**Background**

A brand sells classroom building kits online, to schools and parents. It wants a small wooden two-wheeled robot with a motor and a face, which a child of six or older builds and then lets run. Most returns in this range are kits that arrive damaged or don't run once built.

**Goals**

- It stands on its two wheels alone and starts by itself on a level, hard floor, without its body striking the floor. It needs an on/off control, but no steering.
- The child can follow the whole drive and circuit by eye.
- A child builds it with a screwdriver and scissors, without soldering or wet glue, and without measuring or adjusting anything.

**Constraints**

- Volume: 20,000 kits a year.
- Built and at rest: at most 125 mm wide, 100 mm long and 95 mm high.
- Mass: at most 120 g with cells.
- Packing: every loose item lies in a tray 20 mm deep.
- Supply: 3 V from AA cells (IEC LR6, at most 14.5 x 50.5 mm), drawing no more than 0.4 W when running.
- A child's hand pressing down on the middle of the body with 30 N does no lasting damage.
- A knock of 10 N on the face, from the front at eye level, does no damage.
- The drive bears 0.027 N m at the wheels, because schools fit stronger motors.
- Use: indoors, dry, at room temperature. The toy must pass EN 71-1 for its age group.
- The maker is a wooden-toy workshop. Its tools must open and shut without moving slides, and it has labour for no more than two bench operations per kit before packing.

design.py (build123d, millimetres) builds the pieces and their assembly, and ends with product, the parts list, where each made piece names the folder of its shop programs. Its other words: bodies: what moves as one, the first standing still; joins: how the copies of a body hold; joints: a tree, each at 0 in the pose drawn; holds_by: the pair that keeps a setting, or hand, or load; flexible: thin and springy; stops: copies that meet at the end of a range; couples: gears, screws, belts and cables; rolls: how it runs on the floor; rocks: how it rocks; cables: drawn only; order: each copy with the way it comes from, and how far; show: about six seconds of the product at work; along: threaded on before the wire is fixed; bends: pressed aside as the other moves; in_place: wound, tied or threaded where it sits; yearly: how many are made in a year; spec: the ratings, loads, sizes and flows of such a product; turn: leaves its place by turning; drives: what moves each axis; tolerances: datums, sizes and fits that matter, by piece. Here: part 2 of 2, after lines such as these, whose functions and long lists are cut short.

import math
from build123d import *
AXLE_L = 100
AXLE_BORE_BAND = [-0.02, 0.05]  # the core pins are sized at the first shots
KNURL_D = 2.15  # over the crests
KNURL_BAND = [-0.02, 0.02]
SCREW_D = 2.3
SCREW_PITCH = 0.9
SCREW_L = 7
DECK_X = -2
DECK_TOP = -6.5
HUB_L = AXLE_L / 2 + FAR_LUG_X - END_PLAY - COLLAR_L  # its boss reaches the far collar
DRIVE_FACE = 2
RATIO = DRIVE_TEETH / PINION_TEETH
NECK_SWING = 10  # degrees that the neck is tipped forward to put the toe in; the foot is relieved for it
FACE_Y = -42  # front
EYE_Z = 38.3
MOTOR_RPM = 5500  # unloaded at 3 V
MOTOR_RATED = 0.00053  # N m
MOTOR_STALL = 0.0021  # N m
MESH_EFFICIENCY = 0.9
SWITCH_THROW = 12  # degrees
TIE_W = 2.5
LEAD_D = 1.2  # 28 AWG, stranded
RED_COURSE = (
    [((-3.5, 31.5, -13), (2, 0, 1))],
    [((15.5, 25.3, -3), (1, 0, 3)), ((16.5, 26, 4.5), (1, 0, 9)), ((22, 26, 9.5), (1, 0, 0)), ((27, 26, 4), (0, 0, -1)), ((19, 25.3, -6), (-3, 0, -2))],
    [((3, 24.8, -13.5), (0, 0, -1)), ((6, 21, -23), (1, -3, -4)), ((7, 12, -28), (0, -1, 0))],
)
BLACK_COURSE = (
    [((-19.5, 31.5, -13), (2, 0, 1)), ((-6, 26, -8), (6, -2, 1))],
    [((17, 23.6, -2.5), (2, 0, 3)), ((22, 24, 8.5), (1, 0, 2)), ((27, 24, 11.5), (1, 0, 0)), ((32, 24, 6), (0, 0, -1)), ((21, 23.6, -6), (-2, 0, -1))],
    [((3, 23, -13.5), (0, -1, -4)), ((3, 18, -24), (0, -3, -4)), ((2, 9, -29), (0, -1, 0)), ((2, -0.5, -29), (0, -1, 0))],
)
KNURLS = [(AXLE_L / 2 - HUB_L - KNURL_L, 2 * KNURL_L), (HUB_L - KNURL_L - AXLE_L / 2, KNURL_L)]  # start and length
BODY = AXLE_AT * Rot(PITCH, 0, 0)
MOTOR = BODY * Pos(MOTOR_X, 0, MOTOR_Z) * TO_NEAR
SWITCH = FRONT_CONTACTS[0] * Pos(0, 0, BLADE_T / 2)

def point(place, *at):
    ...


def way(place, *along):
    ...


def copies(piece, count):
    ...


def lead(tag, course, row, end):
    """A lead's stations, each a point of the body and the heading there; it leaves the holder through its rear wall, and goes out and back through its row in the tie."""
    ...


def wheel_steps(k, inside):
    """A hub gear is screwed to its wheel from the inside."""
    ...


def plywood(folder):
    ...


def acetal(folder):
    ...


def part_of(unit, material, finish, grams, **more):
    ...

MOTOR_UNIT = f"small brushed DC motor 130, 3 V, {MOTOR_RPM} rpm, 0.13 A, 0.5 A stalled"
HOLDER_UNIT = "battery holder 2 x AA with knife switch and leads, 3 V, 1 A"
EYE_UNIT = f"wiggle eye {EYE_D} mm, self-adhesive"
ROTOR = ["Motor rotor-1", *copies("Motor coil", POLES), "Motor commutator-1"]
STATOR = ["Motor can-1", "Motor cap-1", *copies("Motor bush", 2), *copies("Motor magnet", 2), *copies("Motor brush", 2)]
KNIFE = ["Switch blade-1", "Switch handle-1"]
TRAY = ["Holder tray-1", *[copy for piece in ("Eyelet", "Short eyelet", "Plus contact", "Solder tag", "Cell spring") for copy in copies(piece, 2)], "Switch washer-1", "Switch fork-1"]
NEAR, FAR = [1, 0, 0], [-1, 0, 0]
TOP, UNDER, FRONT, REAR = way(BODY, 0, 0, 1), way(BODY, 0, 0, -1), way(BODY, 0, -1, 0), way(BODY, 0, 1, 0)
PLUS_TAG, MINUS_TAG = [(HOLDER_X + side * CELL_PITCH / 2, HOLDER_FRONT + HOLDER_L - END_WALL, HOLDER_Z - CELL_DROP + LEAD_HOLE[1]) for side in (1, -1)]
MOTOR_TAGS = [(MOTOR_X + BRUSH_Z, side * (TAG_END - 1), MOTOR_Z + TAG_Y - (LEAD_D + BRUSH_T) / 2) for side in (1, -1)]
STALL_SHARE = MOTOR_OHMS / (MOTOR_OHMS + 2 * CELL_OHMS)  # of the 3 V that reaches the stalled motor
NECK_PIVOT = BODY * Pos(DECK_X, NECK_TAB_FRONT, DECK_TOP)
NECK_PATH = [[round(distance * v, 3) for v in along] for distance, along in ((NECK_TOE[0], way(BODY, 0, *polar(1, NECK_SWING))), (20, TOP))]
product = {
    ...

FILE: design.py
    "pieces": {
        "Deck": plywood("deck"),
        "Hanger": plywood("hanger"),
        "Key": plywood("key"),
        "Far lug": plywood("far_lug"),
        "Holder stop": plywood("holder_stop"),
        "Neck": plywood("neck"),
        "Face plate": plywood("face_plate"),
        "Wheel": plywood("wheel"),
        "Axle": {"folder": "axle", "material": "alloy steel 42CrMo4", "finish": "nickel"},
        "Drive gear": acetal("drive_gear"),
        "Hub gear": acetal("hub_gear"),
        "Pinion": {"folder": "pinion", "material": "PA6", "finish": "white plastic"},
        "Collar": {"folder": "collar", "material": "HDPE", "finish": "#f5791f plastic"},
        "Tape pad": {"folder": "tape_pad", "material": "foam", "finish": "black foam"},
        "Hub screw": {"bought": f"pan head tapping screw {SCREW_D} x {SCREW_L}, flat end", "material": "steel", "finish": "nickel", "grams": 0.35,
                      "threads": [{"male": True, "d": SCREW_D, "pitch": -SCREW_PITCH, "from": [0, 0, 0], "to": [0, 0, -SCREW_L]}]},
        "Cell": {"bought": "CELL AA", "finish": "black paint", "grams": 23},
        "Cable tie": {"bought": f"cable tie {TIE_W} x 100, nylon, 80 N", "material": "PA6", "finish": "white plastic", "grams": 0.1, "flexible": True},  # PA66
        "Eye back": part_of(EYE_UNIT, "PS", "#efecf6 plastic", 0.2),
        "Eye dome": part_of(EYE_UNIT, "PET", "clear", 0.2),
        "Eye pupil": part_of(EYE_UNIT, "PS", "black plastic", 0.05, rattles=True),  # a disc that slides about under its dome
        "Motor can": part_of(MOTOR_UNIT, "steel", "zinc steel", 5.2),
        "Motor cap": part_of(MOTOR_UNIT, "PA6", "#e8e0c8 plastic", 0.9),
        "Motor bush": part_of(MOTOR_UNIT, "sintered bronze", "bronze", 0.15),
        "Motor magnet": part_of(MOTOR_UNIT, "ferrite", "dark grey ceramic", 2.2),
        "Motor brush": part_of(MOTOR_UNIT, "phosphor bronze", "brass", 0.05),
        "Motor rotor": part_of(MOTOR_UNIT, "steel", "steel", 4),
        "Motor coil": part_of(MOTOR_UNIT, "copper", "copper", 0.6),
        "Motor commutator": part_of(MOTOR_UNIT, "copper", "copper", 0.3),
        "Holder tray": part_of(HOLDER_UNIT, "ABS", "black plastic", 6),
        "Eyelet": part_of(HOLDER_UNIT, "brass", "brass", 0.2),
        "Short eyelet": part_of(HOLDER_UNIT, "brass", "brass", 0.15),
        "Plus contact": part_of(HOLDER_UNIT, "steel", "nickel", 0.05),
        "Solder tag": part_of(HOLDER_UNIT, "brass", "tin", 0.08),
        "Cell spring": part_of(HOLDER_UNIT, "spring steel", "nickel", 0.15, flexible=True),
        "Switch blade": part_of(HOLDER_UNIT, "brass", "nickel", 0.6),
        "Switch fork": part_of(HOLDER_UNIT, "phosphor bronze", "nickel", 0.15, flexible=True),
        "Switch washer": part_of(HOLDER_UNIT, "spring steel", "nickel", 0.04, flexible=True),
        "Switch handle": part_of(HOLDER_UNIT, "PP", "#d9cfc8 plastic", 0.06),
    },
    "tolerances": {
        "Axle": {"features": [{"at": [0, 0, start + length / 2], "d": KNURL_D, "size": KNURL_BAND} for start, length in KNURLS]},
        "Drive gear": {"features": [{"at": [0, 0, DRIVE_FACE / 2], "size": AXLE_BORE_BAND}]},
        "Hub gear": {"features": [{"at": [0, 0, HUB_L / 2], "size": AXLE_BORE_BAND}]},
    },
    "bodies": {
        "body": ["Deck-1"],
        "wheelset": ["Axle-1", "Drive gear-1", *copies("Collar", 2), *copies("Hub gear", 2), *copies("Wheel", 2), *copies("Hub screw", 4)],
        "rotor": [*ROTOR, "Pinion-1"],
        "knife": KNIFE,
    },
    "joins": [
        *[[plate, "Deck-1", "press"] for plate in ("Hanger-1", "Hanger-2", "Far lug-1", *copies("Holder stop", 3), "Neck-1")],
        *[[held, hanger, "press"] for held in ("Key-1", "Motor can-1") for hanger in copies("Hanger", 2)],
        ["Face plate-1", "Neck-1", "press"],
        *[[back, "Face plate-1", "glue"] for back in copies("Eye back", 2)],  # stuck on by their own adhesive
        *[["Tape pad-1", face, "glue"] for face in ("Deck-1", "Holder tray-1")],  # by the adhesive on both faces of the tape
        ["Cable tie-1", "Deck-1", "tie"],
        *[[cell, "Holder tray-1", "snap"] for cell in copies("Cell", 2)],
        ["Switch handle-1", "Switch blade-1", "press"],
        ["Motor rotor-1", "Pinion-1", "press"],
        *[["Axle-1", hub, "press"] for hub in ("Drive gear-1", *copies("Hub gear", 2))],
    ],
    "joints": [
        {"name": "axle", "type": "hinge", "on": "body", "moves": "wheelset", "at": point(BODY, 0, 0, 0), "axis": NEAR},
        {"name": "motor shaft", "type": "hinge", "on": "body", "moves": "rotor", "at": point(MOTOR, 0, 0, 0), "axis": NEAR},
        {"name": "switch", "type": "hinge", "on": "body", "moves": "knife", "at": point(SWITCH, 0, 0, 0), "axis": way(SWITCH, 0, 0, -1), "range": [0, SWITCH_THROW], "holds_by": ["Switch washer-1", "Switch blade-1"]},
    ],
    "stops": [
        {"joint": "switch", "at": 0, "between": ["Switch blade-1", "Holder tray-1"]},
        {"joint": "switch", "at": SWITCH_THROW, "between": ["Switch blade-1", "Switch fork-1"]},
    ],
    "bends": [["Switch fork-1", "Switch blade-1"]],
    "couples": [{"follows": "motor shaft", "drive": "axle", "ratio": -RATIO, "between": ["Pinion-1", "Drive gear-1"]}],
    "drives": [{"joint": "axle", "by": ["Motor can-1", "Motor rotor-1"], "rated": round(MOTOR_RATED * RATIO * MESH_EFFICIENCY, 4), "peak": round(MOTOR_STALL * STALL_SHARE * RATIO * MESH_EFFICIENCY, 4), "speed": round(6 * MOTOR_RPM / RATIO)}],
    "rolls": {"along": [0, -1, 0], "wheels": [["axle", "Wheel-1"], ["axle", "Wheel-2"]], "driven_by": "axle"},
    "rocks": {"axis": NEAR, "centre": point(BODY, 0, 0, 0), "range": [-170, 18]},  # until the face meets the floor behind, or the holder in front
    # One rail: 3 V from two AA cells in series, 0.13 A running and 0.48 A stalled; holder, switch and leads bear 1 A.
    # Near cell's plus > rear eyelet and tag > red lead > motor > black lead > rear tag, eyelet and spring > far cell's minus.
    # Far cell's plus > front eyelet and fork > switch blade > spring > near cell's minus. The knife switch is the stop.
    # The maker solders the holder's two leads to the motor, red to its plus tag, before the kit is packed: the builder solders nothing.
    # There is no driver, brake, encoder or sensor, and no lead crosses a joint.
    "cables": [
        {"d": LEAD_D, "finish": "red pvc", "through": lead(PLUS_TAG, RED_COURSE, 1, (MOTOR_TAGS[0], (0, -1, 0)))},
        {"d": LEAD_D, "finish": "black pvc", "through": lead(MINUS_TAG, BLACK_COURSE, 0, (MOTOR_TAGS[1], (1, 0, 0)))},
    ],
    "order": [
        {"put": ["Deck-1"]},
        {"put": copies("Hanger", 2), "from": UNDER, "travel": 20},
        {"put": ["Key-1"], "from": FRONT, "travel": 45},
        {"group": "motor", "steps": [{"put": STATOR + ROTOR}, {"put": ["Pinion-1"], "from": NEAR, "travel": 10}]},
        {"put": ["@motor"], "from": FAR, "travel": 85},
        {"put": ["Far lug-1"], "from": UNDER, "travel": 20},
        {"put": copies("Holder stop", 3), "from": UNDER, "travel": 20},
        {"put": ["Neck-1"], "turn": {"at": point(NECK_PIVOT, 0, 0, 0), "axis": NEAR, "angle": NECK_SWING}, "path": NECK_PATH},
        {"put": ["Face plate-1"], "from": TOP, "travel": 20},
        *[{"put": [f"Eye {part}-{k}" for part in ("back", "dome", "pupil")], "from": FRONT, "travel": 15} for k in (1, 2)],
        {"put": ["Tape pad-1"], "from": UNDER, "travel": 30},
        {"group": "holder", "steps": [{"put": TRAY + KNIFE}]},
        {"put": ["@holder"], "from": UNDER, "travel": 30},
        {"put": ["Cable tie-1"], "in_place": "tied"},
        {"group": "axle", "steps": [
            *wheel_steps(1, FAR),
            {"put": ["Axle-1"], "from": FAR, "travel": 15},
            {"put": ["Drive gear-1"], "from": FAR, "travel": AXLE_L},
            {"put": ["Collar-1"], "from": FAR, "travel": AXLE_L}]},
        {"put": ["@axle"], "from": NEAR, "travel": AXLE_L},
        {"put": ["Collar-2"], "from": FAR, "travel": 20},
        {"group": "far wheel", "steps": wheel_steps(2, NEAR)},
        {"put": ["@far wheel"], "from": FAR, "travel": 15},
        {"put": copies("Cell", 2), "from": UNDER, "travel": 25},
    ],
    "show": [
        {"move": {"switch": SWITCH_THROW}, "seconds": 0.6},
        {"move": {"axle": 100, "rock": -50}, "seconds": 0.8},
        {"move": {"axle": 200, "rock": -5}, "seconds": 0.8, "steady": True},
        {"move": {"axle": 380, "rock": -30}, "seconds": 1, "steady": True},
        {"move": {"axle": 560, "rock": -10}, "seconds": 1, "steady": True},
        {"move": {"switch": 0, "axle": 620, "rock": 10}, "seconds": 0.8},
        {"move": {"rock": -5}, "seconds": 0.5},
        {"move": {"rock": 0}, "seconds": 0.5},
    ],
    "spec": {"grams": 100, "volts": 3, "watts": 0.4, "loads": [
        {"joint": "axle", "newton_metres": 0.027},
        {"on": "Deck-1", "newtons": 30, "way": [0, 0, -1], "at": point(BODY, DECK_X, 0, DECK_TOP)},
        {"on": "Face plate-1", "newtons": 10, "way": REAR, "at": point(BODY, DECK_X, FACE_Y, EYE_Z)},
    ]},
}
